Builders of small automatic machines need a compact pneumatic rotary actuator that turns parts over, swings a light arm or works a gate through half a turn. It runs whole shifts on filtered, unlubricated air at 5 to 60 °C.

We sell it singly, through a web shop and distributors, at a middle price. A nicked shaft or a lost key comes back as a return. A 270 degree version will follow and should share the main tooling.

It must fit existing machines:

- Drive end: 12 mm g6, 39.5 mm long, with a 4 x 4 x 20 mm key 5 mm from the tip, facing away from the air ports at mid-swing.
- Other end: 11.9 mm, 19.5 mm long, with four flats 10 mm across and 13 mm long.
- Both end faces: 25 mm h9 pilot, 3 mm high, and six M6 threads on a 50 mm circle.
- Four M6 through screws, parallel to the shaft, on 66 x 34 mm.
- Two R 1/8 fittings, on one side.

The maker is a pneumatics works with its own foundry. It allows pressure die castings only up to 7 mm thick. Assembly is by hand, without shims or matched parts.

| Item | Target or limit |
|---|---|
| Volume | 20,000 a year |
| Swing | 180 degrees, +4/0 |
| Torque | 5.7 N m at 0.5 MPa, 11.4 N m at 1.0 MPa |
| Speed | Up to 900 degrees a second |
| Supply | 0.15 to 1.0 MPa; proof 1.5 MPa |
| Shaft load | 245 N radial at mid-key, 196 N axial |
| Energy at end of swing | 0.082 J without outside stops |
| Backlash | None |
| Body | At most 90 x 75 mm across, 80 mm between end faces |
| Mass | At most 900 g |

## Design

## Half a turn without backlash

| Layout | At the brief's limits | Verdict |
|---|---|---|
| Rack and pinion | With an 8 mm pinion radius, one rack needs a 45 mm bore. Two 8 mm piston heads that clear the pinion over 25 mm of stroke take 86 mm, and 98 mm with 6 mm caps. | Over 90 mm. A smaller pinion shortens it, but the teeth still have backlash. |
| Two vanes | The shaft is balanced, but two vanes and two stoppers leave less than 180 degrees. | Cannot swing far enough |
| One vane | Drives the shaft directly; swing up to about 270 degrees. | Chosen; the bearings must carry an unbalanced air load |

## Bore against length

I allow 9 percent for seal friction, so 5.7 N m needs about 6.3 N m in theory. A 54 mm bore, 20 mm hub and 40 mm chamber give 0.5 x 40 x (54² - 20²) / 8 = 6.3 N m.

The mounting pattern and the length limit settle the bore:

- A 60 mm bore moves the body seal's groove out to 33.5 mm radius. The edge of a 6.5 mm mounting hole lies at 33.9 mm, so 0.4 mm of metal is left.
- A 48 mm bore needs a 53 mm chamber. With two 15 mm end walls the body is 83 mm long, over the limit.

At 0.15 MPa the vane makes 1.9 N m, against about 0.6 N m of friction, so it should start unloaded.

## What the unbalanced vane does to the bearings

At mid-swing, 1.0 MPa pushes the rotor sideways with 37 x 40 = 1,480 N, or 740 N per bearing. The bearing centres are 58 mm apart. With 245 N at mid-key, the long-end bearing carries 740 + 245 x 88.5 / 58 = 1,114 N.

A 12 x 28 x 8 mm ball bearing (6001) has a static rating of 2.4 kN, a safety of 2.1. It can't pass the 25 mm pilot. A 12 x 21 mm bearing could, but is rated at about 0.9 kN. So each bearing is pressed in from the chamber's side, against a shoulder. A gland ring then closes the end wall over it and holds the shaft's O-ring. Air pushes the ring onto its seat.

The journals slide in the inner rings, so the halves come apart by hand. Shoulders on the shaft, with 0.1 mm of end play, pass the 196 N thrust to one bearing or the other.

The shaft's worst section in bending is the 12 mm journal at its shoulder, with side load and air load opposed: (245 x 34.6 + 366 x 4) / 169 = 59 MPa in bending, nominal. The estimated 28 N m blow at the stops adds 28,000 / 339 = 83 MPa of shear. Fatigue at the sharp shoulder and the keyway must be worked out before release. Vane and shaft are one forging, so no joint between them can work loose.

## A body that opens across the lips

The body splits square to the shaft, so both bores and bearing seats can be turned. The price is that the vane's lip crosses the split.

- Each split face is one plane from bore to rim, so the screws shut it at the bore too.
- The O-ring's groove leaves a 1.2 mm land beside the bore.
- Each bore has a 15 degree lead-in, only 0.16 mm deep. The lips have 0.4 mm of squeeze and fill it.
- Two dowels, 61 mm apart and placed unevenly, line up the bores and fit one way only.

At proof pressure the halves are pushed apart by 1.5 x π/4 x 61² = 4.4 kN. Four M6 screws at 4.5 N m clamp with about 15 kN. The side wall is thinnest under a port's drill point, at 2.4 mm, where the nominal hoop stress is 1.5 x 27 / 2.4 = 17 MPa.

## Stops for 180 degrees now and 270 later

One wide stopper would be simple, but the 270 degree version would need another die. Instead, a narrow main stopper leaves the vane 270 degrees, and a resin angle stopper on each flank takes 44.6 degrees. One moulding serves both flanks, turned end for end. The free swing is 180.8 degrees. At full pressure I expect each end to give 1.3 degrees more, or 183.4 in all.

The rubber border of the vane is the bumper. I estimate a blow of 28 N m from the rated energy. Two M5 screws at 5 N m pull the main stopper onto the bore with about 10 kN, which holds 10,000 x 0.15 x 0.027 = 40 N m by friction. Pins at its ends only guide it during assembly.

## Air that the vane cannot shut off

Each port has a 3 mm orifice that opens behind the main stopper. A channel through the stopper and a window in the angle stopper lead the air to the bare middle of the vane's face. At 900 degrees a second the chamber takes 12.6 x 15.7 = 198 cm³/s, or 28 m/s through the orifice. Two hoses are the only lines; there are no cables.

## Pieces, materials and processes

The volume pays for dies and moulds. The body's end walls are up to 15 mm thick, too much for the maker's pressure die casting, so the halves are gravity cast. Iron halves would weigh about 1.1 kg instead of 0.4 kg and break the mass limit.

| Piece | Material | Process | What it asks of the shape |
|---|---|---|---|
| Two body halves | Aluminium A356 | Gravity die cast, machined, painted | 1 degree of draft away from the split |
| Vane shaft | Steel C45 | Forged, turned, milled, tempered, ground | Vane and hub in one flat forging |
| Vane seal | Nitrile | Moulded on the shaft | One lip, without undercut |
| Main stopper | Aluminium A380 | Pressure die cast, milled | Pockets that thin it out. Screw and pin bosses are still over 8 mm thick before drilling, so their holes must be cored to keep the 7 mm limit |
| Stopper seal, two holding rubbers | Nitrile | Compression moulded | Parting clear of sealing faces |
| Two angle stoppers | Acetal | Injection moulded | Ribs instead of a solid wedge |
| Two gland rings | Aluminium 6061-T6 | Turned | Seat and groove in one chucking |
| Label | PET film | Die cut | Flat |
| Shipping sleeve | LDPE | Injection moulded | Tapered |
| Shaft cap | LDPE | Injection moulded | Tapered bore, and a rim to pull it off by |

Bearings, O-rings, dowels, pins, screws, washers and key are bought. A bonded washer seals each stopper screw.

## Building and opening it

1. Press a bearing and a gland ring, with their O-rings, into each half. Press the dowels into the long half.
2. Fit seal and pins to the main stopper, slide it into the long half and only start its screw.
3. Insert the greased vane shaft, then both angle stoppers with their rubbers.
4. Lay in the body O-ring, lower the short half and tighten the four body screws.
5. Tighten both stopper screws, now that both bores are lined up.
6. Test, then fit key, label, shipping sleeve and shaft cap.

For service, take out the short half's stopper screw and the four body screws; the halves then part by hand.

## Check against the brief

| Target | Verdict |
|---|---|
| 20,000 a year, middle price | Processes suit the volume; not costed |
| Swing 180 +4/0 | 180.8 degrees free; 183.4 at 1.0 MPa to be tested |
| Torque | 5.7 and 11.4 N m calculated, with no margin; friction to be tested |
| 900 degrees a second | To be tested |
| Supply and proof pressure | Clamping holds; starting pressure and leakage to be tested |
| 245 N radial, 196 N axial | Bearings hold, with a static safety of 2.1 in the worst one under radial and air load; shaft fatigue to be worked out |
| 0.082 J | To be tested |
| No backlash | Met; vane and shaft are one piece |
| Body size | Met: 78 x 67 mm, 70 mm between end faces |
| Mass | Met: 790 g |
| Fixed interfaces | Met: shaft ends 12 g6 x 39.5 mm and 11.9 x 19.5 mm, key and flats as asked, 25 h9 pilots, M6 on 50 mm, through holes on 66 x 34 mm, two Rp 1/8 ports on one side |
| No shims or matched parts | None drawn; the tolerance chain behind the 0.1 mm of end play is still to be calculated |
| 270 degree version | Main stopper allows it |
| Whole shifts on dry air | Seal wear to be tested |
| 5 to 60 °C | To be tested: seal friction when cold, creep of the acetal stoppers when hot |
| Shipping | Sleeve covers the key and all of the drive end except 3 mm at the pilot. Shipped bare, the other shaft end could come back nicked. The same sleeve would not hold there: its grip starts 29 mm in, and this end stands only 16.5 mm out of the pilot. So it has a cap of its own, which also leaves 3 mm free and costs another mould; drop to be tested |

These weak spots stay open:

- The thin bumper limits inertia before torque does. At 900 degrees a second, 0.082 J allows 2 x 0.082 / 15.7² = 0.00067 kg m². Heavier loads must run slower or have outside stops.
- The stopper's clamp has a margin of only 1.4 over the estimated blow, at a friction of 0.15. If grease lowers that to 0.10, it holds 27 N m and slips. The stopper's back and the part of the bore that it seats on must be kept free of grease, or the stopper needs larger screws.
- There is no brake. Without air the shaft is free to turn, so an arm or a gate can fall on someone. Instructions in each box must therefore demand a brake or lock on the machine for such loads; they aren't in the model yet.

design.py (build123d, millimetres) builds the pieces and their assembly, and ends with product, the parts list, where each made piece names the folder of its shop programs. Its other words: bodies: what moves as one, the first standing still; joins: how the copies of a body hold; joints: a tree, each at 0 in the pose drawn; holds_by: the pair that keeps a setting, or hand, or load; loose: taken away before the rest moves; flexible: thin and springy; stops: copies that meet at the end of a range; order: each copy with the way it comes from, and how far; show: about six seconds of the product at work; stands: false if it is held, hung or bolted down; mounted: what a wall, door or bench holds; in_place: wound, tied or threaded where it sits; carries: the load of its use; yearly: how many are made in a year; spec: the ratings, loads, sizes and flows of such a product; drives: what moves each axis; tools: tool points with their payload.

FILE: design.py
"""Pneumatic rotary actuator, size 50: one vane, double shaft, side ports, 180 degrees of swing.

In their own coordinates, body halves, shaft and stoppers have the shaft along z and the ports toward +x.
"""
from math import atan2, cos, degrees, radians, sin, sqrt, tan

from build123d import *


# Ratings
SWING, OVERSWING = 180, 0.4  # 180 +4/0 degrees: each stop stands back by 0.4, and gives 1.3 more at full pressure
RATED_MPA, MOST_MPA, PROOF_MPA = 0.5, 1.0, 1.5
EFFICIENCY = 0.91  # an estimate: the greased seals, 60 Shore A, take about 0.6 N m
RADIAL_LOAD, THRUST_LOAD = 245, 196

# Body, outside
BODY_L = 70
SPLIT = -1  # from the body's middle, toward the short end
SQUARE, CORNER_R = 67, 6
PAD_SPAN, PAD_W = 78, 46
BOSS_D, BOSS_H, BOSS_R = 60, 11, 0.8
PILOT_D, PILOT_H = 24.98, 3  # centring pilot 25 h9
LONG_FLANGE = BODY_L / 2 - BOSS_H - SPLIT
SHORT_FLANGE = BODY_L / 2 - BOSS_H + SPLIT
RECESS_R, RECESS_DEPTH = 7.5, 9
NOTCH_OUTER, NOTCH_INNER, NOTCH_X, NOTCH_DEPTH = 16, 12, 31, 6
POCKET_AT, POCKET_L, POCKET_W, POCKET_R = 21.5, 11, 9, 2
POCKET_DEPTH = 4.5
WALL_DRAFT, RECESS_DRAFT, POCKET_DRAFT = 1, 2, 3.5
CAST_R, ROOT_R = 0.8, 0.4
CHAMFER, LEAD_IN, SEAM = 0.5, 0.3, 0.2

# Body, holes
DRILL_POINT = 140
MOUNT_GRID, MOUNT_D = (66, 34), 6.5  # four M6 through screws
FACE_PCD, FACE_HOLES, FACE_THREAD, FACE_DRILLED = 50, 6, 9, 10.5  # depths
M6, M6_PITCH, M6_CORE, M6_CLEAR = 6, 1, 5, 6.6
M5, M5_PITCH, M5_CORE, M5_CLEAR = 5, 0.8, 4.2, 5.5
SCREW_GRID = 55
PORT_Y, PORT_Z = 7, 9
PORT_D, PORT_PITCH, PORT_CORE = 9.728, 0.907, 8.7  # ISO 7-1 Rc 1/8, tapped parallel as Rp 1/8
PORT_THREAD, PORT_DRILLED = 7.6, 9.1  # for the longest R 1/8 fitting
ORIFICE_D = 3
STOPPER_SCREW_Y, COUNTERBORE_D, COUNTERBORE_DEPTH = -6, 11, 6.3
DOWELS_AT = [(-34.5, 0), (19, 29)]  # in the long half; they line up the bores, and fit one way only
DOWEL_D, DOWEL_L = 4, 10
DOWEL_TIGHT, DOWEL_FREE, DOWEL_CORE, DOWEL_REAMED, DOWEL_DRILLED = 3.98, 4.03, 3.8, 5.5, 6.5

# Chamber and split. Each split face is one plane from bore to rim, so the screws shut it at the bore too, where the lips cross it
BORE_D, CHAMBER_L, HUB_D = 54, 40, 20
CHAMBER_R = 2  # between bore and end wall; the seals' matching corners ramp them into the bore
MOUTH_L, MOUTH_ANGLE = 0.6, 15  # each bore's lead-in; it is shallower than the squeeze, so the lips fill it
MOUTH_D = BORE_D + 2 * MOUTH_L * tan(radians(MOUTH_ANGLE))
BODY_RING, STATIC_CORD, REBATE_DEPTH = 58, 1.5, 1.15
FACE_GROOVE_D, FACE_GROOVE_W = BODY_RING + 2 * STATIC_CORD, 2.1  # the O-ring lies against the groove's outer wall

# Bearings and gland rings, both pressed in from the chamber
BEARING_ID, BEARING_OD, BEARING_W, RACE_D = 12, 28, 8, 17.12  # 6001-2Z: static rating 2.4 kN, worst load 1.1 kN
SEAT_D, JOURNAL_D = 27.98, 11.99  # N7 press in the body, g6 slide on the shaft
BEARING_Z, END_PLAY = 25, 0.1  # inner face, from the body's middle
PILOT_BORE = 21  # a drift reaches the bearing through it
LAND_D, THROAT_D = 16, 16.2
SHAFT_CORD, GLAND_D, GLAND_W = 2, 19.4, 2.6
GLAND_SEAT, GLAND_TIGHT, GLAND_T = 35, 0.05, 4.6
GLAND_O_RING, GLAND_REBATE = 32, 30.8

# Vane shaft
LONG_D, LONG_END = JOURNAL_D, BODY_L / 2 + 39.5  # 12 g6
SHORT_D, SHORT_END = 11.9, BODY_L / 2 + 19.5
FLATS, FLATS_L = 10, 13
KEY_W, KEY_L, KEYWAY_DEPTH, KEY_TIGHT, KEY_EDGE = 4, 20, 2.5, 0.02, 0.2  # DIN 6885 A 4 x 4 x 20 in a P9 keyway
KEY_Z = LONG_END - 5 - KEY_L / 2
JOURNAL_END = BEARING_Z + BEARING_W + 0.5
SHOULDER_D, SHOULDER_LEAD = 15, 0.9
SHOULDER_Z = BEARING_Z - END_PLAY / 2
CENTRE_D, CENTRE_ANGLE = 2.5, 60
VANE_T, VANE_ROOT_R = 6, 3

# Seals of vane and stopper
SEAL_ROOM, SQUEEZE = 2, 0.4  # from metal to wall
LIP_T, LIP_BEVEL, HEEL_R = 2, 0.7, 0.6
BUMPER_T, BUMPER_W, BUMPER_GAP = 1, 3.5, 0.5
VANE_TIP = BORE_D / 2 - SEAL_ROOM
VANE_L = CHAMBER_L - 2 * SEAL_ROOM
VANE_ROOT = sqrt((HUB_D / 2 + VANE_ROOT_R) ** 2 - (VANE_T / 2 + VANE_ROOT_R) ** 2)
STOP_X = VANE_T / 2 + BUMPER_T

# Main stopper; without angle stoppers its flanks would leave the vane 270 degrees
FLANK = 45
STOPPER_L, HUB_GAP = 39.8, 0.4
GROOVE_W, GROOVE_R = 2.6, 1
RIDGE_TOP, RIDGE_T, RIDGE_DRAFT, HOOK_Y = 23.8, 1.8, 5, 10  # the ridge that ends each flank, and the groove behind it
CHANNEL_W, SPINE_W = 5, 5.5
CORE_W, CORE_MIDDLE, CORE_END, CORE_PITCH, CORE_FLOOR = 5, 8.5, 4.5, 15.5, 22.5
STOPPER_THREAD, STOPPER_DRILLED = 10.5, 11.8  # from the crown of its back
PIN_AT, PIN_SEAT, PIN_CORE_FLOOR = (21, 5.5), 6.5, 16.5
PIN_FREE, PIN_DRILLED = 4.4, 4.2  # the pins only guide the stopper until its screws seat it on the bore

# Angle stopper and holding rubber
RESIN_L, RESIN_GAP, RESIN_HUB_GAP, RESIN_WALL, RESIN_DRAFT = 39.6, 0.2, 1.2, 3, 0.6
RESIN_TURN = FLANK + RIDGE_DRAFT  # its own x, along which the mould opens, runs parallel to the middle of the ridge
HOOK_PLAY = 0.2
EJECTOR_FLAT = 0.1  # off each rib's crown, as a land for an ejector pin
CELLS, CELL_PITCH, CELL_W, CELL_Y = 5, 7.2, 4.2, -7
WINDOW_AT, WINDOW_H, WINDOW_W = (7, 8), 5, 3.6
PLUG_AT, PLUG_D, PLUG_DEPTH = (19, 2), 8, 2
PLUG_TIGHT, PLUG_RIM, PLUG_NECK, PLUG_TIP, PLUG_H = 0.2, 0.8, 6.5, 5, 3

# Screws and washers
BODY_SCREW = dict(d=M6, length=30, head=10, socket=5)
STOPPER_SCREW = dict(d=M5, length=16, head=8.5, socket=4)
KNURLS, KNURL_W, KNURL_DEPTH = 50, 0.55, 0.1
WASHER_ID, WASHER_OD, WASHER_T, WASHER_GAP, WASHER_R = 6.1, 9.9, 1.6, 0.5, 0.3  # DIN 7980, pressed flat
BONDED_ID, BONDED_MID, BONDED_OD, BONDED_T, BONDED_LIP = 5.7, 6.8, 9, 1, 1.25

# Label, shipping sleeve and shaft cap
LABEL_W, LABEL_H, LABEL_R, LABEL_T = 26, 16, 1.5, 0.1
LABEL_AT = 11  # its middle, from the split
SLEEVE_D, SLEEVE_WALL, SLEEVE_DRAFT, SLEEVE_R = 16, 0.8, 0.5, 1.2
SLEEVE_L, SLEEVE_CROWN = 38, 0.3
SLEEVE_END, SLEEVE_LIFT = 79, 0.8  # it lies off the axis, to clear the key
GRIP_D, GRIP_L, GRIP_RIBS = 11.8, 9, 6
RINGS, RING_FIRST, RING_PITCH, RING_W, RING_H = 9, 3, 1.5, 1, 0.2
CAP_BORE, CAP_WALL, CAP_RIM = 11.95, 1, 18  # diameters at the mouth
CAP_L, CAP_END = 15.5, 56.5

TORQUE_PER_MPA = (BORE_D**2 - HUB_D**2) / 8 * CHAMBER_L * EFFICIENCY / 1000
AIR_SIDE_LOAD = MOST_MPA * (BORE_D + HUB_D) / 2 * CHAMBER_L  # a single vane is not balanced


# ---------------------------------------------------------------- shared features
def turned(points):
    """A solid of revolution about z through (diameter, z) points."""
    with BuildPart() as solid:
        with BuildSketch(Plane.XZ):
            Polygon(*[(d / 2, z) for d, z in points], align=None)
        revolve(axis=Axis.Z)
    return solid.part


def point_length(d, angle=DRILL_POINT):
    return d / 2 / tan(radians(angle / 2))


def blind_hole(d, depth, core, drilled, point=DRILL_POINT):
    """A tapped or reamed hole with its lead-in, down from z = 0."""
    return turned([(0, 0), (d + 2 * LEAD_IN, 0), (d, -LEAD_IN), (d, -depth), (core, -depth),
                   (core, -drilled), (0, -drilled - point_length(core, point))])


def cored(outline, depth, angle, stock=0):
    """The room that a die's core leaves under an outline: drafted, with a round foot, run on through any stock."""
    with BuildPart() as room:
        extrude(Pos(0, 0, -depth) * outline, amount=depth + stock, dir=(0, 0, 1))
        draft(room.faces().filter_by(Axis.Z, reverse=True), Plane.XY, -angle)
        fillet(room.edges().group_by(Axis.Z)[0], CAST_R)
    return room.part


def rims(part, d, z):
    """The circular edges of that diameter at that height."""
    return [e for e in part.edges().filter_by(GeomType.CIRCLE)
            if abs(2 * e.radius - d) < 1e-3 and abs(e.arc_center.Z - z) < 1e-3]


def ring(inside, outside, height, gap=0):
    with BuildPart() as part:
        with BuildSketch():
            Circle(outside / 2)
            Circle(inside / 2, mode=Mode.SUBTRACT)
            if gap:
                Rectangle(gap, outside, align=(Align.CENTER, Align.MAX), mode=Mode.SUBTRACT)
        extrude(amount=height)
    return part.part


# ---------------------------------------------------------------- body halves: z = 0 is the split face
def level(flange, from_middle):
    """The z in a half of a place that is measured from the body's middle."""
    return flange + BOSS_H - BODY_L / 2 + from_middle


def flange_outline():
    with BuildSketch() as outline:
        RectangleRounded(SQUARE, SQUARE, CORNER_R)
        Rectangle(PAD_SPAN, PAD_W)
        fillet([v for v in outline.vertices() if abs(abs(v.Y) - PAD_W / 2) < 1e-3], CAST_R)
    return outline.sketch


def outer_cores(flange, stock=0):
    """Corner recesses, pad notches and the pockets of the boss, run on through any machining stock."""
    with BuildSketch() as recesses:
        with GridLocations(SCREW_GRID, SCREW_GRID + 2 * RECESS_R, 2, 2):
            SlotOverall(4 * RECESS_R, 2 * RECESS_R, rotation=90)
    flare = degrees(atan2(PAD_SPAN / 2 - NOTCH_X, (NOTCH_OUTER - NOTCH_INNER) / 2))
    with BuildSketch() as notches:
        with PolarLocations(PAD_SPAN / 2, 2):
            Trapezoid(2 * NOTCH_OUTER - NOTCH_INNER, PAD_SPAN - 2 * NOTCH_X, flare, rotation=90)
        fillet(notches.vertices(), 2 * CAST_R)
    with BuildSketch() as pockets:
        with PolarLocations(POCKET_AT, FACE_HOLES, start_angle=180 / FACE_HOLES):
            RectangleRounded(POCKET_L, POCKET_W, POCKET_R)
    rooms = []
    for sketch, top, depth, angle in ((recesses, flange, RECESS_DEPTH, RECESS_DRAFT),
                                      (notches, flange, NOTCH_DEPTH, RECESS_DRAFT),
                                      (pockets, flange + BOSS_H, POCKET_DEPTH, POCKET_DRAFT)):
        rooms += [Pos(0, 0, top) * cored(face, depth, angle, stock) for face in sketch.faces()]
    return rooms


def chamber_profile(flange):
    """Lead-in, bore and end wall, as (diameter, z); the corner is still sharp."""
    wall = level(flange, CHAMBER_L / 2)
    return [(MOUTH_D, 0), (BORE_D, MOUTH_L), (BORE_D, wall), (GLAND_SEAT, wall)]


def seat_profile(flange):
    """Seats of gland ring and bearing, from the end wall outward. The lips sweep that wall, so the gland ring has the lead-in."""
    step, floor = level(flange, CHAMBER_L / 2 + GLAND_T), level(flange, BEARING_Z + BEARING_W)
    return [(GLAND_SEAT, step), (SEAT_D + 2 * LEAD_IN, step), (SEAT_D, step + LEAD_IN), (SEAT_D, floor), (PILOT_BORE, floor)]


def body_room(flange):
    top = flange + BOSS_H + PILOT_H
    sharp = turned([(0, 0), *chamber_profile(flange), *seat_profile(flange),
                    (PILOT_BORE, top - LEAD_IN), (PILOT_BORE + 2 * LEAD_IN, top), (0, top)])
    with BuildPart() as room:
        add(sharp)
        fillet(rims(room, BORE_D, level(flange, CHAMBER_L / 2)), CHAMBER_R)
    return room.part


def body_half(flange):
    """All that the two halves have in common, before they are bored."""
    end, wall = flange + BOSS_H, level(flange, CHAMBER_L / 2)
    cores, outline = outer_cores(flange), flange_outline()
    face_hole = blind_hole(M6, FACE_THREAD, M6_CORE, FACE_DRILLED, point=180)
    port = blind_hole(PORT_D, PORT_THREAD, PORT_CORE, PORT_DRILLED)
    pin_hole = turned([(0, 0), (PIN_FREE + 2 * LEAD_IN, 0), (PIN_FREE, -LEAD_IN), (PIN_FREE, -PIN_DRILLED),
                       (0, -PIN_DRILLED - point_length(PIN_FREE))])
    pad = Plane.YZ.offset(PAD_SPAN / 2)
    with BuildPart() as half:
        extrude(outline, amount=flange)
        draft(half.faces().filter_by(Axis.Z, reverse=True), Plane.XY, WALL_DRAFT)
        chamfer(half.edges().group_by(Axis.Z)[0], SEAM)
        for d, z, height in ((BOSS_D, flange, BOSS_H), (PILOT_D, end, PILOT_H)):
            with BuildSketch(Plane.XY.offset(z)):
                Circle(d / 2)
            extrude(amount=height)
            fillet(rims(half, d, z), ROOT_R)
        fillet(rims(half, BOSS_D, end), BOSS_R)
        chamfer(rims(half, PILOT_D, end + PILOT_H), LEAD_IN)
        add(cores, mode=Mode.SUBTRACT)
        with Locations(Pos(*PIN_AT, wall) * Rot(180, 0, 0)):
            add(pin_hole, mode=Mode.SUBTRACT)
        # Mounting holes
        with Locations((0, 0, end)), PolarLocations(FACE_PCD / 2, FACE_HOLES):
            add(face_hole, mode=Mode.SUBTRACT)
        with Locations((0, 0, flange)), GridLocations(*MOUNT_GRID, 2, 2):
            CounterSinkHole(MOUNT_D / 2, MOUNT_D / 2 + LEAD_IN, counter_sink_angle=90)
        # One port with its orifice, and one stopper screw
        with Locations(pad * Pos(PORT_Y, level(flange, PORT_Z))):
            add(port, mode=Mode.SUBTRACT)
            Hole(ORIFICE_D / 2, PAD_SPAN / 2)
        with Locations(pad * Pos(STOPPER_SCREW_Y, level(flange, PORT_Z))):
            CounterBoreHole(M5_CLEAR / 2, COUNTERBORE_D / 2, COUNTERBORE_DEPTH, PAD_SPAN / 2)
    return half.part


def make_long_body():
    common, room = body_half(LONG_FLANGE), body_room(LONG_FLANGE)
    dowel_hole = blind_hole(DOWEL_TIGHT, DOWEL_L / 2, DOWEL_CORE, DOWEL_DRILLED)
    with BuildPart() as half:
        add(common)
        add(room, mode=Mode.SUBTRACT)
        # Groove for the body O-ring
        with BuildSketch():
            Circle(FACE_GROOVE_D / 2)
            Circle(FACE_GROOVE_D / 2 - FACE_GROOVE_W, mode=Mode.SUBTRACT)
        extrude(amount=REBATE_DEPTH, mode=Mode.SUBTRACT)
        with GridLocations(SCREW_GRID, SCREW_GRID, 2, 2):
            Hole(M6 / 2)
        chamfer(rims(half, M6, 0), LEAD_IN)
        with Locations(*DOWELS_AT), Locations(Rot(180, 0, 0)):
            add(dowel_hole, mode=Mode.SUBTRACT)
    return half.part


def make_short_body():
    common, room = body_half(SHORT_FLANGE), body_room(SHORT_FLANGE)
    dowel_hole = blind_hole(DOWEL_FREE, DOWEL_REAMED, DOWEL_CORE, DOWEL_DRILLED)
    with BuildPart() as half:
        add(common)
        add(room, mode=Mode.SUBTRACT)
        with GridLocations(SCREW_GRID, SCREW_GRID, 2, 2):
            Hole(M6_CLEAR / 2)
        chamfer(rims(half, M6_CLEAR, SHORT_FLANGE - RECESS_DEPTH), LEAD_IN)
        # This half faces the other, so the dowels' pattern is turned over
        with Locations(Rot(180, 0, 0)), Locations(*DOWELS_AT):
            add(dowel_hole, mode=Mode.SUBTRACT)
    return half.part


def gland_profile():
    """The gland ring's rim from its back: the O-ring's rebate and the lead-in, as (diameter, z)."""
    d, step = GLAND_SEAT + GLAND_TIGHT, GLAND_T - REBATE_DEPTH
    return [(GLAND_REBATE, GLAND_T), (GLAND_REBATE, step), (d - LEAD_IN, step), (d, step - CHAMFER), (d, 0)]


def make_gland_ring():
    """Closes the end wall over the bearing and holds the shaft's O-ring; the air presses it on its seat. z = 0 faces the chamber."""
    blank = turned([(THROAT_D, GLAND_T), *gland_profile(), (THROAT_D, 0)])
    with BuildPart() as gland:
        add(blank)
        chamfer(rims(gland, THROAT_D, 0), LEAD_IN)
        with Locations((0, 0, GLAND_T / 2)):
            Cylinder(GLAND_D / 2, GLAND_W, mode=Mode.SUBTRACT)
    return gland.part


# ---------------------------------------------------------------- rotor: z = 0 is the middle, vane and key point to +y
def stem_profile(d, end):
    """One end of the shaft from its tip to the hub, as (diameter, z): drive end, journal, seal land."""
    lead_in = [(d, JOURNAL_END + CHAMFER), (JOURNAL_D, JOURNAL_END)] if d < JOURNAL_D else []
    return [(d - 2 * CHAMFER, end), (d, end - CHAMFER), *lead_in, (JOURNAL_D, SHOULDER_Z),
            (SHOULDER_D, SHOULDER_Z), (LAND_D, SHOULDER_Z - SHOULDER_LEAD), (LAND_D, VANE_L / 2)]


def vane_section():
    with BuildSketch() as section:
        Circle(HUB_D / 2)
        Rectangle(VANE_T, VANE_TIP, align=(Align.CENTER, Align.MIN))
        fillet([v for v in section.vertices() if 1 < v.Y < HUB_D / 2], VANE_ROOT_R)
    return section.sketch


def make_vane_shaft():
    section = vane_section()
    long_stem, short_stem = (turned([(0, end - point_length(CENTRE_D, CENTRE_ANGLE)), (CENTRE_D, end), *stem_profile(d, end), (0, VANE_L / 2)])
                             for d, end in ((LONG_D, LONG_END), (SHORT_D, SHORT_END)))
    with BuildPart() as flat:
        with Locations((FLATS, 0, FLATS_L - SHORT_END + FLATS / 2)):
            Box(FLATS, SHORT_D, 2 * FLATS_L, align=(Align.CENTER, Align.CENTER, Align.MAX))
        chamfer(flat.edges().group_by(Axis.Z)[-1].sort_by(Axis.X)[0], FLATS / 2)  # each flat runs out at 45 degrees
    with BuildPart() as shaft:
        extrude(section, amount=VANE_L / 2, both=True)
        add(long_stem)
        add(short_stem, rotation=(180, 0, 0))
        with PolarLocations(0, 4):
            add(flat.part, mode=Mode.SUBTRACT)
        with BuildSketch(Plane.ZX.offset(BEARING_ID / 2 - KEYWAY_DEPTH)), Locations((KEY_Z, 0)):
            SlotOverall(KEY_L, KEY_W - KEY_TIGHT)
        extrude(amount=KEY_W, mode=Mode.SUBTRACT)
    return shaft.part


def make_vane_seal():
    """Bonded round the vane's edge: a bumper on each face, one lip between them, and a ring at each end of the hub."""
    section, end = vane_section(), CHAMBER_L / 2 + SQUEEZE
    # The ring's chamfer leads it past the stopper seal, and is pressed flat by the end wall
    hub_ring = turned([(0, VANE_L / 2), (HUB_D, VANE_L / 2), (HUB_D, CHAMBER_L / 2), (HUB_D - 2 * SQUEEZE, end), (0, end)])
    with BuildPart() as lip:
        with BuildSketch(Plane.YZ) as outline:
            Rectangle(BORE_D / 2 + SQUEEZE, 2 * end, align=(Align.MIN, Align.CENTER))
            fillet(outline.vertices().group_by(Axis.X)[-1], CHAMBER_R + SQUEEZE)
        extrude(amount=LIP_T / 2, both=True)
        chamfer([e for e in lip.edges().filter_by(Axis.X, reverse=True) if e.center().Y > 1], LIP_BEVEL)
    with BuildPart() as seal:
        Cylinder(BORE_D / 2 - BUMPER_GAP, CHAMBER_L - 2 * BUMPER_GAP)
        fillet(seal.edges().filter_by(GeomType.CIRCLE), CHAMBER_R - BUMPER_GAP)
        with BuildSketch():
            Rectangle(VANE_T, BORE_D, align=(Align.CENTER, Align.MIN))
            with Locations((0, VANE_ROOT + BUMPER_GAP)):
                Rectangle(2 * STOP_X, BORE_D, align=(Align.CENTER, Align.MIN))
        extrude(amount=end, both=True, mode=Mode.INTERSECT)
        add(lip.part)
        with Locations(Location(), Rot(180, 0, 0)):
            add(hub_ring)
        # The middle of the vane stays bare, and the steel's room is left free
        Box(HUB_D, 2 * (VANE_TIP - BUMPER_W), VANE_L - 2 * BUMPER_W, mode=Mode.SUBTRACT)
        extrude(section, amount=VANE_L / 2, both=True, mode=Mode.SUBTRACT)
        Hole(LAND_D / 2)
    return seal.part


# ---------------------------------------------------------------- stoppers: the origin is the chamber's middle
def wedge():
    """What lies between the main stopper's flanks."""
    apex = STOP_X / sin(radians(FLANK))
    x, y = apex + BORE_D * cos(radians(FLANK)), BORE_D * sin(radians(FLANK))
    with BuildSketch() as sketch:
        Polygon((apex, 0), (x, -y), (x, y), align=None)
    return sketch.sketch


def hook(play=0):
    """The room over and behind the ridge that ends a flank, or with play the angle stopper's rail that fills it."""
    ridge = Rot(0, 0, FLANK) * Pos(RIDGE_TOP, -STOP_X - RIDGE_T) * Rot(0, 0, 2 * RIDGE_DRAFT)
    with BuildSketch() as sketch:
        with Locations(Pos(BORE_D / 2, HOOK_Y + play) * Rot(0, 0, -RECESS_DRAFT)):
            Rectangle(BORE_D, BORE_D, align=(Align.CENTER, Align.MIN))
        with Locations(ridge * Pos(play, -play)):
            Rectangle(BORE_D, BORE_D, align=(Align.MAX, Align.MIN), mode=Mode.SUBTRACT)
        fillet(sketch.vertices().sort_by_distance(ridge.position)[1], CAST_R - play)
        fillet(sketch.vertices().sort_by_distance(ridge.position)[0], LEAD_IN + play)
    return sketch.sketch


def groove_floor():
    """The floor of the seal's groove, in x and z."""
    with BuildSketch() as sketch, Locations(((BORE_D + HUB_D) / 4, 0)):
        RectangleRounded((BORE_D - HUB_D) / 2 - 2 * SEAL_ROOM, CHAMBER_L - 2 * SEAL_ROOM, GROOVE_R)
    return sketch.sketch


def air_channels():
    """From each orifice through the main stopper to its flank."""
    with BuildSketch() as mouths:
        with Locations(*[(way * (SPINE_W / 2 + BORE_D / 8), way * PORT_Z) for way in (1, -1)]):
            RectangleRounded(BORE_D / 4, CHANNEL_W, POCKET_R)
    return [Plane.YZ.offset(BORE_D / 2) * cored(face, (BORE_D - HUB_D) / 2 + 1, RECESS_DRAFT, 1) for face in mouths.faces()]


def flank_pockets():
    """Core the main stopper out to a spine, a back and the bosses of screws and pins."""
    side = []
    for z, length, floor in ((-CORE_PITCH, CORE_END, CORE_FLOOR), (0, CORE_MIDDLE, CORE_FLOOR), (CORE_PITCH, CORE_END, PIN_CORE_FLOOR)):
        with BuildSketch() as mouth:
            RectangleRounded(length, CORE_W, POCKET_R)
        side.append(Plane.ZY.offset(-HUB_D / 2) * Pos(z, (SPINE_W + CORE_W) / 2) * cored(mouth.sketch, floor - HUB_D / 2, POCKET_DRAFT, 1))
    return side + [Rot(180, 0, 0) * pocket for pocket in side]


def make_main_stopper():
    flanks, slot, floor, cores = wedge(), hook(), groove_floor(), air_channels() + flank_pockets()
    screw_hole = turned([(0, 0), (M5, 0), (M5, -STOPPER_THREAD), (M5_CORE, -STOPPER_THREAD),
                         (M5_CORE, -STOPPER_DRILLED), (0, -STOPPER_DRILLED - point_length(M5_CORE))])
    pin_hole = blind_hole(DOWEL_TIGHT, PIN_SEAT, DOWEL_CORE, STOPPER_L / 2 - PORT_Z)  # vents into the air channel
    with BuildPart() as stopper:
        with BuildSketch():
            Circle(BORE_D / 2)
            Circle(HUB_D / 2 + HUB_GAP, mode=Mode.SUBTRACT)
            add(flanks, mode=Mode.INTERSECT)
            add([slot, slot.mirror(Plane.XZ)], mode=Mode.SUBTRACT)
        extrude(amount=STOPPER_L / 2, both=True)
        chamfer(rims(stopper, BORE_D, STOPPER_L / 2) + rims(stopper, BORE_D, -STOPPER_L / 2), CHAMBER_R)
        add(cores, mode=Mode.SUBTRACT)
        with BuildSketch(Plane.XZ):
            Rectangle(2 * BORE_D, 2 * CHAMBER_L)
            add(floor, mode=Mode.SUBTRACT)
        extrude(amount=GROOVE_W / 2, both=True, mode=Mode.SUBTRACT)
        with Locations(Plane.YZ.offset(BORE_D / 2)), Locations((STOPPER_SCREW_Y, PORT_Z), (-STOPPER_SCREW_Y, -PORT_Z)):
            add(screw_hole, mode=Mode.SUBTRACT)
        with Locations(Location(), Rot(180, 0, 0)), Locations((*PIN_AT, STOPPER_L / 2)):
            add(pin_hole, mode=Mode.SUBTRACT)
    return stopper.part


def make_stopper_seal():
    """A frame that presses on hub, bore and both end walls. Its round corners lead it in. It lies flat here."""
    floor, inside = groove_floor(), HUB_D / 2 - SQUEEZE
    with BuildPart() as seal:
        with BuildSketch() as outline:
            with Locations((inside, 0)):
                Rectangle(BORE_D / 2 + SQUEEZE - inside, CHAMBER_L + 2 * SQUEEZE, align=(Align.MIN, Align.CENTER))
            fillet(outline.vertices().group_by(Axis.X)[-1], CHAMBER_R + SQUEEZE)
        extrude(amount=LIP_T / 2, both=True)
        chamfer(seal.edges().filter_by(Axis.Z, reverse=True), LIP_BEVEL)
        with BuildSketch() as heels:
            add(outline.sketch)
            fillet(heels.vertices().group_by(Axis.X)[0], HEEL_R)
        extrude(amount=LIP_T, both=True, mode=Mode.INTERSECT)
        extrude(floor, amount=LIP_T, both=True, mode=Mode.SUBTRACT)
    return seal.part


def stop_face():
    """The plane in which the bumper meets the angle stopper; its normal points into the resin."""
    return Plane.YZ.rotated((0, 0, -RESIN_TURN - OVERSWING)).offset(STOP_X)


def resin_section():
    flanks, rail = wedge(), hook(HOOK_PLAY)
    with BuildSketch() as main:
        add(flanks)
        add(rail, mode=Mode.SUBTRACT)
    with BuildSketch() as section:
        Circle(BORE_D / 2 - RESIN_GAP)
        Circle(HUB_D / 2 + RESIN_HUB_GAP, mode=Mode.SUBTRACT)
        with Locations(Rot(0, 0, -OVERSWING) * Pos(STOP_X, 0)):
            Rectangle(BORE_D, BORE_D, align=Align.MIN, mode=Mode.INTERSECT)
        add(main.sketch, mode=Mode.SUBTRACT)
    return section.sketch.rotate(Axis.Z, -RESIN_TURN)


def resin_cells():
    """The rooms between the angle stopper's ribs, from its stop wall to its rail; one lies over the air channel."""
    with BuildPart() as cell:
        with BuildSketch(Plane.YZ), Locations((CELL_Y, 0)):
            Rectangle(BORE_D / 2, CELL_W, align=(Align.MIN, Align.CENTER))
        extrude(amount=BORE_D)
        draft(cell.faces().filter_by(Axis.X, reverse=True), Plane.YZ.offset(HUB_D / 2), -RESIN_DRAFT)
        split(bisect_by=stop_face().offset(RESIN_WALL))
        fillet(cell.edges(), CAST_R)
    return [Pos(0, 0, WINDOW_AT[1] + (1 - k) * CELL_PITCH) * cell.part for k in range(CELLS)]


def make_angle_stopper():
    """A wall for the bumper, on ribs that bear on the main stopper's flank. The ribs end in a rail that hooks behind
    the flank's ridge, and the bore keeps it there."""
    section, cells = resin_section(), resin_cells()
    middle, back = (CHAMBER_L - RESIN_L) / 2, BORE_D - 2 * RESIN_GAP
    with BuildPart() as stopper:
        extrude(Pos(0, 0, middle) * section, amount=RESIN_L / 2, both=True)
        chamfer(rims(stopper, back, middle + RESIN_L / 2) + rims(stopper, back, middle - RESIN_L / 2), CHAMBER_R - RESIN_GAP)
        with BuildSketch(Plane.YZ.offset(section.bounding_box().min.X)), Locations((0, middle)):
            Rectangle(BORE_D, RESIN_L)
        extrude(amount=BORE_D / 2, taper=RESIN_DRAFT, mode=Mode.INTERSECT)
        add(cells, mode=Mode.SUBTRACT)
        split(bisect_by=Plane.YZ.offset(back / 2 - EJECTOR_FLAT), keep=Keep.BOTTOM)
        # The air reaches the bare middle of the vane through this window
        with BuildSketch(Plane.YZ.offset(BORE_D / 2)), Locations(WINDOW_AT):
            SlotOverall(WINDOW_H, WINDOW_W)
        extrude(amount=-BORE_D / 2, taper=RESIN_DRAFT, mode=Mode.SUBTRACT)
        with Locations((*PLUG_AT, CHAMBER_L / 2 - RESIN_L)):
            Hole(PLUG_D / 2, PLUG_DEPTH)
    return stopper.part


def make_holding_rubber():
    with BuildPart() as plug:
        with BuildSketch():
            Circle((PLUG_D + PLUG_TIGHT) / 2)
        extrude(amount=PLUG_RIM)
        with Locations((0, 0, (PLUG_RIM + PLUG_H) / 2)):
            Cone(PLUG_NECK / 2, PLUG_TIP / 2, PLUG_H - PLUG_RIM)
        fillet(rims(plug, PLUG_TIP, PLUG_H), CHAMFER)
    return plug.part


# ---------------------------------------------------------------- small made pieces
def make_label():
    with BuildPart() as label:
        with BuildSketch():
            RectangleRounded(LABEL_W, LABEL_H, LABEL_R)
        extrude(amount=LABEL_T)
    return label.part


def sleeve_room():
    """Wide over the key, with ribs at the closed end that grip the shaft's tip."""
    mouth, floor, first = SLEEVE_D / 2 - SLEEVE_WALL, SLEEVE_L - SLEEVE_R, SLEEVE_L - GRIP_L
    grip = turned([(0, first), (GRIP_D + 2 * CHAMFER, first), (GRIP_D, first + 2 * CHAMFER),
                   (GRIP_D - 2 * GRIP_L * tan(radians(SLEEVE_DRAFT)), floor), (0, floor)])
    with BuildPart() as ribs:
        with BuildSketch(Plane.YX.offset(-floor)), PolarLocations(mouth, GRIP_RIBS, start_angle=180 / GRIP_RIBS):
            Rectangle(mouth, SLEEVE_WALL)
        extrude(amount=floor - first, taper=2 * SLEEVE_DRAFT)
        add(grip, mode=Mode.SUBTRACT)
    with BuildPart() as room:
        with BuildSketch():
            Circle(mouth)
        extrude(amount=floor, taper=SLEEVE_DRAFT)
        Cone(mouth + LEAD_IN, mouth - LEAD_IN, 2 * LEAD_IN, align=(Align.CENTER, Align.CENTER, Align.MIN))
        with Locations((0, -SLEEVE_LIFT, 0)):
            add(ribs.part, mode=Mode.SUBTRACT)
    return room.part


def make_shipping_sleeve():
    room = sleeve_room()
    with BuildPart() as sleeve:
        with BuildSketch(Plane.XZ) as profile:
            shoulder = SLEEVE_L - SLEEVE_CROWN
            Polygon((0, 0), (SLEEVE_D / 2, 0), (SLEEVE_D / 2 - shoulder * tan(radians(SLEEVE_DRAFT)), shoulder), (0, SLEEVE_L), align=None)
            fillet(profile.vertices().sort_by(Axis.Y)[-2], SLEEVE_R)
        revolve(axis=Axis.Z)
        # Grip rings
        bead = (RING_W**2 / 4 + RING_H**2) / (2 * RING_H)
        heights = [SLEEVE_L - RING_FIRST - k * RING_PITCH for k in range(RINGS)]
        with BuildSketch(Plane.XZ):
            with Locations(*[(SLEEVE_D / 2 - z * tan(radians(SLEEVE_DRAFT)) + RING_H - bead, z) for z in heights]):
                Circle(bead)
        revolve(axis=Axis.Z)
        add(room, mode=Mode.SUBTRACT)
    return sleeve.part


def make_shaft_cap():
    """Covers the short end. Its bore narrows until it grips the corners between the flats, and the flats let the air out."""
    outside, floor = CAP_BORE + 2 * CAP_WALL, CAP_L - CAP_WALL
    profile = [(CAP_BORE, 0), (CAP_RIM, 0), (CAP_RIM, CAP_WALL), (outside, CAP_WALL),
               (outside, CAP_L), (0, CAP_L), (0, floor), (CAP_BORE, floor)]
    return turned([(d - 2 * z * tan(radians(SLEEVE_DRAFT)) if d else 0, z) for d, z in profile])


# ---------------------------------------------------------------- bought parts
def cap_screw(d, length, head, socket, knurls=0):
    """ISO 4762."""
    with BuildPart() as screw:
        with BuildSketch():
            Circle(head / 2)
        extrude(amount=d)
        with BuildSketch():
            Circle(d / 2)
        extrude(amount=-length)
        chamfer(rims(screw, head, d) + rims(screw, d, -length), d / 10)
        with BuildSketch(Plane.XY.offset(d)):
            RegularPolygon(socket / 2, 6, major_radius=False, rotation=30)
        extrude(amount=-0.55 * d, mode=Mode.SUBTRACT)
        if knurls:
            with BuildSketch(Plane.XY.offset(d / 10)), PolarLocations(head / 2, knurls):
                Polygon((-KNURL_DEPTH, 0), (0, -KNURL_W / 2), (KNURL_DEPTH, 0), (0, KNURL_W / 2), align=None)
            extrude(amount=d, mode=Mode.SUBTRACT)
    return screw.part


def make_body_screw():
    return cap_screw(**BODY_SCREW, knurls=KNURLS)


def make_stopper_screw():
    return cap_screw(**STOPPER_SCREW)


def make_lock_washer():
    blank = ring(WASHER_ID, WASHER_OD, WASHER_T, WASHER_GAP)
    with BuildPart() as washer:
        add(blank)
        fillet(rims(washer, WASHER_OD, 0) + rims(washer, WASHER_OD, WASHER_T), WASHER_R)
    return washer.part


def make_bonded_washer():
    return ring(BONDED_MID, BONDED_OD, BONDED_T)


def make_bonded_washer_lip():
    return ring(BONDED_ID, BONDED_MID, BONDED_LIP)


def make_bearing_inner_ring():
    return ring(BEARING_ID, RACE_D, BEARING_W)


def make_bearing_outer_ring():
    blank = ring(RACE_D, BEARING_OD, BEARING_W)
    with BuildPart() as outer:
        add(blank)
        chamfer(rims(outer, BEARING_OD, 0) + rims(outer, BEARING_OD, BEARING_W), LEAD_IN)
    return outer.part


def o_ring(bore, cord):
    with BuildPart() as part:
        Torus((bore + cord) / 2, cord / 2)
    return part.part


def make_shaft_o_ring():
    return o_ring(LAND_D, SHAFT_CORD)


def make_body_o_ring():
    return o_ring(BODY_RING, STATIC_CORD)


def make_gland_o_ring():
    return o_ring(GLAND_O_RING, STATIC_CORD)


def make_dowel():
    """ISO 2338."""
    with BuildPart() as dowel:
        with BuildSketch():
            Circle(DOWEL_D / 2)
        extrude(amount=DOWEL_L)
        chamfer(dowel.edges().filter_by(GeomType.CIRCLE), DOWEL_D / 10)
    return dowel.part


def make_stopper_pin():
    return make_dowel()


def make_key():
    with BuildPart() as key:
        with BuildSketch(Plane.ZX):
            SlotOverall(KEY_L, KEY_W)
        extrude(amount=KEY_W)
        chamfer(key.edges().filter_by(Axis.Y, reverse=True), KEY_EDGE)
    return key.part


# ---------------------------------------------------------------- assembly
AXIS_Z = SQUARE / 2
FLIP = Rot(180, 0, 0)
UNIT = Pos(0, 0, AXIS_Z) * Rot(-90, 0, 0)  # long end to +y
ENDS = [UNIT, UNIT * FLIP]  # long side, short side
ROTOR = UNIT * Rot(0, 0, 180)  # vane and key upward, at the start of the swing
SHORT_HALF = UNIT * Pos(0, 0, SPLIT) * FLIP
SCREW_SEATS = [SHORT_HALF * Pos(0, 0, SHORT_FLANGE - RECESS_DEPTH) * at for at in GridLocations(SCREW_GRID, SCREW_GRID, 2, 2)]
PAD_SEATS = [end * Pos(PAD_SPAN / 2 - COUNTERBORE_DEPTH, STOPPER_SCREW_Y, PORT_Z) * Rot(0, 90, 0) for end in ENDS]
RESIN_SEATS = [end * Rot(0, 0, RESIN_TURN) for end in ENDS]
END_WALLS = [end * Pos(0, 0, CHAMBER_L / 2) for end in ENDS]
PLUG_SEAT = Pos(*PLUG_AT, CHAMBER_L / 2 - RESIN_L + PLUG_DEPTH) * FLIP
LABEL_SEAT = SHORT_HALF * Pos(0, SQUARE / 2, 0) * Rot(WALL_DRAFT - 90, 0, 0) * Pos(0, -LABEL_AT, 0)

if __name__ == "__main__":
    stopper_pin, angle_stopper, holding_rubber = make_stopper_pin(), make_angle_stopper(), make_holding_rubber()
    gland_ring, shaft_o_ring, gland_o_ring = make_gland_ring(), make_shaft_o_ring(), make_gland_o_ring()
    outer_ring, inner_ring = make_bearing_outer_ring(), make_bearing_inner_ring()
    dowel, body_screw, lock_washer = make_dowel(), make_body_screw(), make_lock_washer()
    stopper_screw, bonded_washer, bonded_lip = make_stopper_screw(), make_bonded_washer(), make_bonded_washer_lip()
    assembly = Compound(children=[
        UNIT * Pos(0, 0, SPLIT) * make_long_body(),  # Long body-1
        SHORT_HALF * make_short_body(),  # Short body-1
        ROTOR * make_vane_shaft(),  # Vane shaft-1
        ROTOR * make_vane_seal(),  # Vane seal-1
        UNIT * make_main_stopper(),  # Main stopper-1
        UNIT * Rot(90, 0, 0) * make_stopper_seal(),  # Stopper seal-1
        *[end * Pos(*PIN_AT, STOPPER_L / 2 - PIN_SEAT) * stopper_pin for end in ENDS],  # Stopper pin
        *[seat * angle_stopper for seat in RESIN_SEATS],  # Angle stopper
        *[seat * PLUG_SEAT * holding_rubber for seat in RESIN_SEATS],  # Holding rubber
        *[wall * gland_ring for wall in END_WALLS],  # Gland ring
        *[wall * Pos(0, 0, GLAND_T / 2) * shaft_o_ring for wall in END_WALLS],  # Shaft O-ring
        *[wall * Pos(0, 0, GLAND_T - REBATE_DEPTH / 2) * gland_o_ring for wall in END_WALLS],  # Gland O-ring
        *[end * Pos(0, 0, BEARING_Z) * outer_ring for end in ENDS],  # Bearing outer ring
        *[end * Pos(0, 0, BEARING_Z) * inner_ring for end in ENDS],  # Bearing inner ring
        UNIT * Pos(0, 0, SPLIT + REBATE_DEPTH / 2) * make_body_o_ring(),  # Body O-ring-1
        *[UNIT * Pos(*at, SPLIT - DOWEL_L / 2) * dowel for at in DOWELS_AT],  # Dowel
        *[seat * lock_washer for seat in SCREW_SEATS],  # Lock washer
        *[seat * Pos(0, 0, WASHER_T) * body_screw for seat in SCREW_SEATS],  # Body screw
        *[seat * bonded_washer for seat in PAD_SEATS],  # Bonded washer
        *[seat * Pos(0, 0, (BONDED_T - BONDED_LIP) / 2) * bonded_lip for seat in PAD_SEATS],  # Bonded washer lip
        *[seat * Pos(0, 0, BONDED_T) * stopper_screw for seat in PAD_SEATS],  # Stopper screw
        ROTOR * Pos(0, BEARING_ID / 2 - KEYWAY_DEPTH, KEY_Z) * make_key(),  # Key-1
        LABEL_SEAT * make_label(),  # Label-1
        ROTOR * Pos(0, SLEEVE_LIFT, SLEEVE_END - SLEEVE_L) * make_shipping_sleeve(),  # Shipping sleeve-1
        ROTOR * FLIP * Pos(0, 0, CAP_END - CAP_L) * make_shaft_cap(),  # Shaft cap-1
    ])

LONG_SIDE, SHORT_SIDE, PORT_SIDE, ABOVE = [0, 1, 0], [0, -1, 0], [1, 0, 0], [0, 0, 1]
TOOL_POINT = [0, KEY_Z, AXIS_Z]
PORT_A = [PAD_SPAN / 2 - 2, -PORT_Z, AXIS_Z + PORT_Y]  # turns the shaft clockwise, seen from the long end
PORT_B = [PAD_SPAN / 2 - 2, PORT_Z, AXIS_Z - PORT_Y]
MID_SWING = [-(BORE_D + HUB_D) / 4, 0, AXIS_Z]  # in the chamber, opposite the stopper
UNPACK = 1.25 * SLEEVE_L
BONDED_SEAL = "self-centring bonded sealing washer M5, 5.7 x 9 x 1"


def bearing_steps(n, side):
    """From the chamber's side: the bearing is pressed by its outer ring, then the gland ring closes the wall over it."""
    return [{"put": [f"Bearing outer ring-{n}", f"Bearing inner ring-{n}"], "from": side, "travel": 45},
            {"put": [f"Gland O-ring-{n}"], "from": side, "travel": 35},
            {"group": f"gland {n}", "steps": [{"put": [f"Gland ring-{n}"]}, {"put": [f"Shaft O-ring-{n}"], "from": side, "travel": 10}]},
            {"put": [f"@gland {n}"], "from": side, "travel": 35}]


def screw_steps(screw, washer, side, travel):
    """A screw goes in with its washer on it."""
    return [{"group": screw.lower(), "steps": [{"put": [screw]}, {"put": washer, "from": [-v for v in side], "travel": travel}]},
            {"put": ["@" + screw.lower()], "from": side, "travel": travel}]


def stopper_screw_steps(n):
    return screw_steps(f"Stopper screw-{n}", [f"Bonded washer-{n}", f"Bonded washer lip-{n}"], PORT_SIDE, 30)


def angle_stopper_steps(n, plug_side):
    return [{"group": f"angle stopper {n}", "steps": [{"put": [f"Angle stopper-{n}"]},
                                                      {"put": [f"Holding rubber-{n}"], "from": plug_side, "travel": 10}]},
            {"put": [f"@angle stopper {n}"], "from": SHORT_SIDE, "travel": 85}]


product = {
    "name": "Pneumatic vane rotary actuator, size 50, 180 degrees",
    "yearly": 20000,
    "pieces": {
        # Walls of 6.5 to 15 mm must be airtight, so the halves are gravity die castings, not pressure die castings
        "Long body": {"folder": "long_body", "material": "aluminium A356", "finish": "#b3aa8e paint"},
        "Short body": {"folder": "short_body", "material": "aluminium A356", "finish": "#b3aa8e paint"},
        "Vane shaft": {"folder": "vane_shaft", "material": "steel C45", "finish": "steel"},
        "Vane seal": {"folder": "vane_seal", "material": "rubber NBR", "finish": "black rubber"},
        "Main stopper": {"folder": "main_stopper", "material": "aluminium A380", "finish": "aluminium"},
        "Stopper seal": {"folder": "stopper_seal", "material": "rubber NBR", "finish": "black rubber"},
        "Angle stopper": {"folder": "angle_stopper", "material": "acetal (POM)", "finish": "white plastic"},
        "Holding rubber": {"folder": "holding_rubber", "material": "rubber NBR", "finish": "black rubber"},
        "Gland ring": {"folder": "gland_ring", "material": "aluminium 6061-T6", "finish": "aluminium"},
        "Label": {"folder": "label", "material": "PET", "finish": "#f2f2e2 plastic"},
        "Shipping sleeve": {"folder": "shipping_sleeve", "material": "LDPE", "finish": "clear", "flexible": True},
        "Shaft cap": {"folder": "shaft_cap", "material": "LDPE", "finish": "clear", "flexible": True},
        "Bearing outer ring": {"bought": "BEARING 6001"},
        "Bearing inner ring": {"bought": "BEARING 6001"},
        "Shaft O-ring": {"bought": "ORING 16x2", "material": "rubber NBR"},
        "Gland O-ring": {"bought": "ORING 32x1.5", "material": "rubber NBR"},
        "Body O-ring": {"bought": "ORING 58x1.5", "material": "rubber NBR"},
        "Dowel": {"bought": "ISO2338 4x10"},
        "Stopper pin": {"bought": "ISO2338 4x10"},
        # Tightened to 4.5 N m, the four clamp with 15 kN against 4.4 kN at proof pressure
        "Body screw": {"bought": "ISO4762 M6x30", "material": "alloy steel 42CrMo4", "finish": "#d2c88c zinc"},
        "Lock washer": {"bought": "split lock washer DIN 7980 M6, 6.1 x 9.9 x 1.6", "material": "spring steel",
                        "finish": "#d2c88c zinc", "grams": 0.6},
        # Tightened to 5 N m, the two clamp the stopper to the bore with 10 kN, which holds about 40 N m against a blow of 28
        # It is bought with a DIN 267-27 locking patch, which isn't drawn
        "Stopper screw": {"bought": "ISO4762 M5x16", "finish": "blackened steel"},
        # The washer's thin centring membrane, which also keeps it on its screw, isn't drawn
        "Bonded washer": {"bought": BONDED_SEAL, "material": "steel DC01", "finish": "zinc steel", "grams": 0.21},
        "Bonded washer lip": {"bought": BONDED_SEAL, "material": "rubber NBR", "finish": "black rubber", "grams": 0.02},
        "Key": {"bought": "parallel key DIN 6885 A 4 x 4 x 20", "material": "steel C45", "finish": "steel", "grams": 2.4},
    },
    "bodies": {
        "housing": ["Long body-1", "Short body-1"],
        "rotor": ["Vane shaft-1", "Vane seal-1", "Key-1", "Bearing inner ring-1", "Bearing inner ring-2"],
        "sleeve": ["Shipping sleeve-1"],
        "cap": ["Shaft cap-1"],
    },
    "joins": [
        ["Vane seal-1", "Vane shaft-1", "overmould"],
        ["Key-1", "Vane shaft-1", "press"],
        ["Bearing outer ring-1", "Long body-1", "press"],
        ["Bearing outer ring-2", "Short body-1", "press"],
        ["Gland ring-1", "Long body-1", "press"],
        ["Gland ring-2", "Short body-1", "press"],
        ["Dowel-1", "Long body-1", "press"],
        ["Dowel-2", "Long body-1", "press"],
        ["Stopper pin-1", "Main stopper-1", "press"],
        ["Stopper pin-2", "Main stopper-1", "press"],
        ["Holding rubber-1", "Angle stopper-1", "press"],
        ["Holding rubber-2", "Angle stopper-2", "press"],
        ["Label-1", "Short body-1", "glue"],
    ],
    "joints": [{"name": "swing", "type": "hinge", "on": "housing", "moves": "rotor",
                "at": [0, 0, AXIS_Z], "axis": SHORT_SIDE, "range": [-OVERSWING, SWING + OVERSWING]},
               # No axes: the shipping sleeve and the shaft cap are pulled off by hand before use
               {"name": "unpack", "type": "slide", "on": "rotor", "moves": "sleeve", "at": TOOL_POINT, "axis": LONG_SIDE,
                "range": [0, UNPACK], "loose": True, "holds_by": ["Shipping sleeve-1", "Vane shaft-1"]},
               {"name": "uncap", "type": "slide", "on": "rotor", "moves": "cap", "at": [0, -SHORT_END, AXIS_Z], "axis": SHORT_SIDE,
                "range": [0, UNPACK], "loose": True, "holds_by": ["Shaft cap-1", "Vane shaft-1"]}],
    "stops": [{"joint": "swing", "at": -OVERSWING, "between": ["Vane seal-1", "Angle stopper-2"]},
              {"joint": "swing", "at": SWING + OVERSWING, "between": ["Vane seal-1", "Angle stopper-1"]}],
    # Supply: air at 0.15 to 1.0 MPa from the host machine's five-port valve. There are no electrics.
    "drives": [{"joint": "swing", "by": ["Long body-1", "Vane shaft-1"], "rated": round(TORQUE_PER_MPA * RATED_MPA, 1),
                "peak": round(TORQUE_PER_MPA * MOST_MPA, 1), "speed": 900, "brake": False}],
    "tools": [{"on": "Vane shaft-1", "at": TOOL_POINT, "payload_kg": round(RADIAL_LOAD / 9.81)}],
    "order": [
        {"put": ["Long body-1"]},
        *bearing_steps(1, SHORT_SIDE),
        {"put": ["Dowel-1", "Dowel-2"], "from": SHORT_SIDE, "travel": 15},
        {"group": "stopper", "steps": [{"put": ["Main stopper-1"]},
                                       # The seal is stretched over the stopper into its groove, not slid straight
                                       {"put": ["Stopper seal-1"], "from": ABOVE, "travel": 25},
                                       {"put": ["Stopper pin-1"], "from": LONG_SIDE, "travel": 20},
                                       {"put": ["Stopper pin-2"], "from": SHORT_SIDE, "travel": 20}]},
        {"put": ["@stopper"], "from": SHORT_SIDE, "travel": 40},
        # This screw is only started, so the stopper floats on its pins; both are tightened once the body is shut
        *stopper_screw_steps(1),
        {"group": "vane", "steps": [{"put": ["Vane shaft-1"]}, {"put": ["Vane seal-1"], "in_place": "poured"}]},
        # The shaft slides in each bearing, which centres it before the greased lips meet that half's lead-in
        {"put": ["@vane"], "from": SHORT_SIDE, "travel": 105},
        *angle_stopper_steps(1, SHORT_SIDE),
        *angle_stopper_steps(2, LONG_SIDE),
        {"put": ["Body O-ring-1"], "from": SHORT_SIDE, "travel": 65},
        {"group": "short half", "steps": [{"put": ["Short body-1"]}, *bearing_steps(2, LONG_SIDE)]},
        {"put": ["@short half"], "from": SHORT_SIDE, "travel": 65},
        *[step for n in (1, 2, 3, 4) for step in screw_steps(f"Body screw-{n}", [f"Lock washer-{n}"], SHORT_SIDE, 70)],
        *stopper_screw_steps(2),
        {"put": ["Key-1"], "from": ABOVE, "travel": 35},
        {"put": ["Label-1"], "from": ABOVE, "travel": 10},
        {"put": ["Shipping sleeve-1"], "from": LONG_SIDE, "travel": 40},
        {"put": ["Shaft cap-1"], "from": SHORT_SIDE, "travel": 20},
    ],
    "show": [{"move": {"unpack": UNPACK}, "seconds": 1},
             {"move": {"uncap": UNPACK}, "seconds": 1},
             *[{"move": {"swing": to}, "seconds": seconds} for seconds in (1.8, 0.7) for to in (SWING + OVERSWING, -OVERSWING)]],
    "carries": [{"on": ["Vane shaft-1"], "newtons": RADIAL_LOAD}],
    # In use it is bolted to its machine by the long half's face
    "stands": False,
    "mounted": ["Long body-1"],
    "spec": {
        "size": [PAD_SPAN, CAP_END + SLEEVE_END, SQUARE],
        "grams": 790,
        # The ports are Rp 1/8 for R 1/8 fittings; G 1/8 has the same diameter and pitch
        "mates": [["Long body-1", "G1/8"], ["Short body-1", "G1/8"], ["Long body-1", "PCD 50"], ["Short body-1", "PCD 50"]],
        "loads": [{"on": "Vane shaft-1", "newtons": RADIAL_LOAD, "way": [0, 0, -1], "at": TOOL_POINT},
                  {"on": "Vane shaft-1", "newtons": THRUST_LOAD, "way": SHORT_SIDE, "at": [0, LONG_END, AXIS_Z]},
                  {"on": "Vane shaft-1", "newtons": AIR_SIDE_LOAD, "way": [0, 0, -1], "at": [0, 0, AXIS_Z]},
                  {"joint": "swing", "newton_metres": round(TORQUE_PER_MPA * MOST_MPA, 1)},
                  {"in": "Long body-1", "bar": 10 * PROOF_MPA}, {"in": "Short body-1", "bar": 10 * PROOF_MPA}],
        # Each port fills and vents its own closed chamber; "out" is a point that the vane gives to one or the other
        "flows": [{"of": "air", "bar": 10 * MOST_MPA, "in": PORT_A, "out": MID_SWING, "open": {"swing": SWING}, "shut": {"swing": 0}, "bore": 2.5},
                  {"of": "air", "bar": 10 * MOST_MPA, "in": PORT_B, "out": MID_SWING, "open": {"swing": 0}, "shut": {"swing": SWING}, "bore": 2.5}],
    },
}
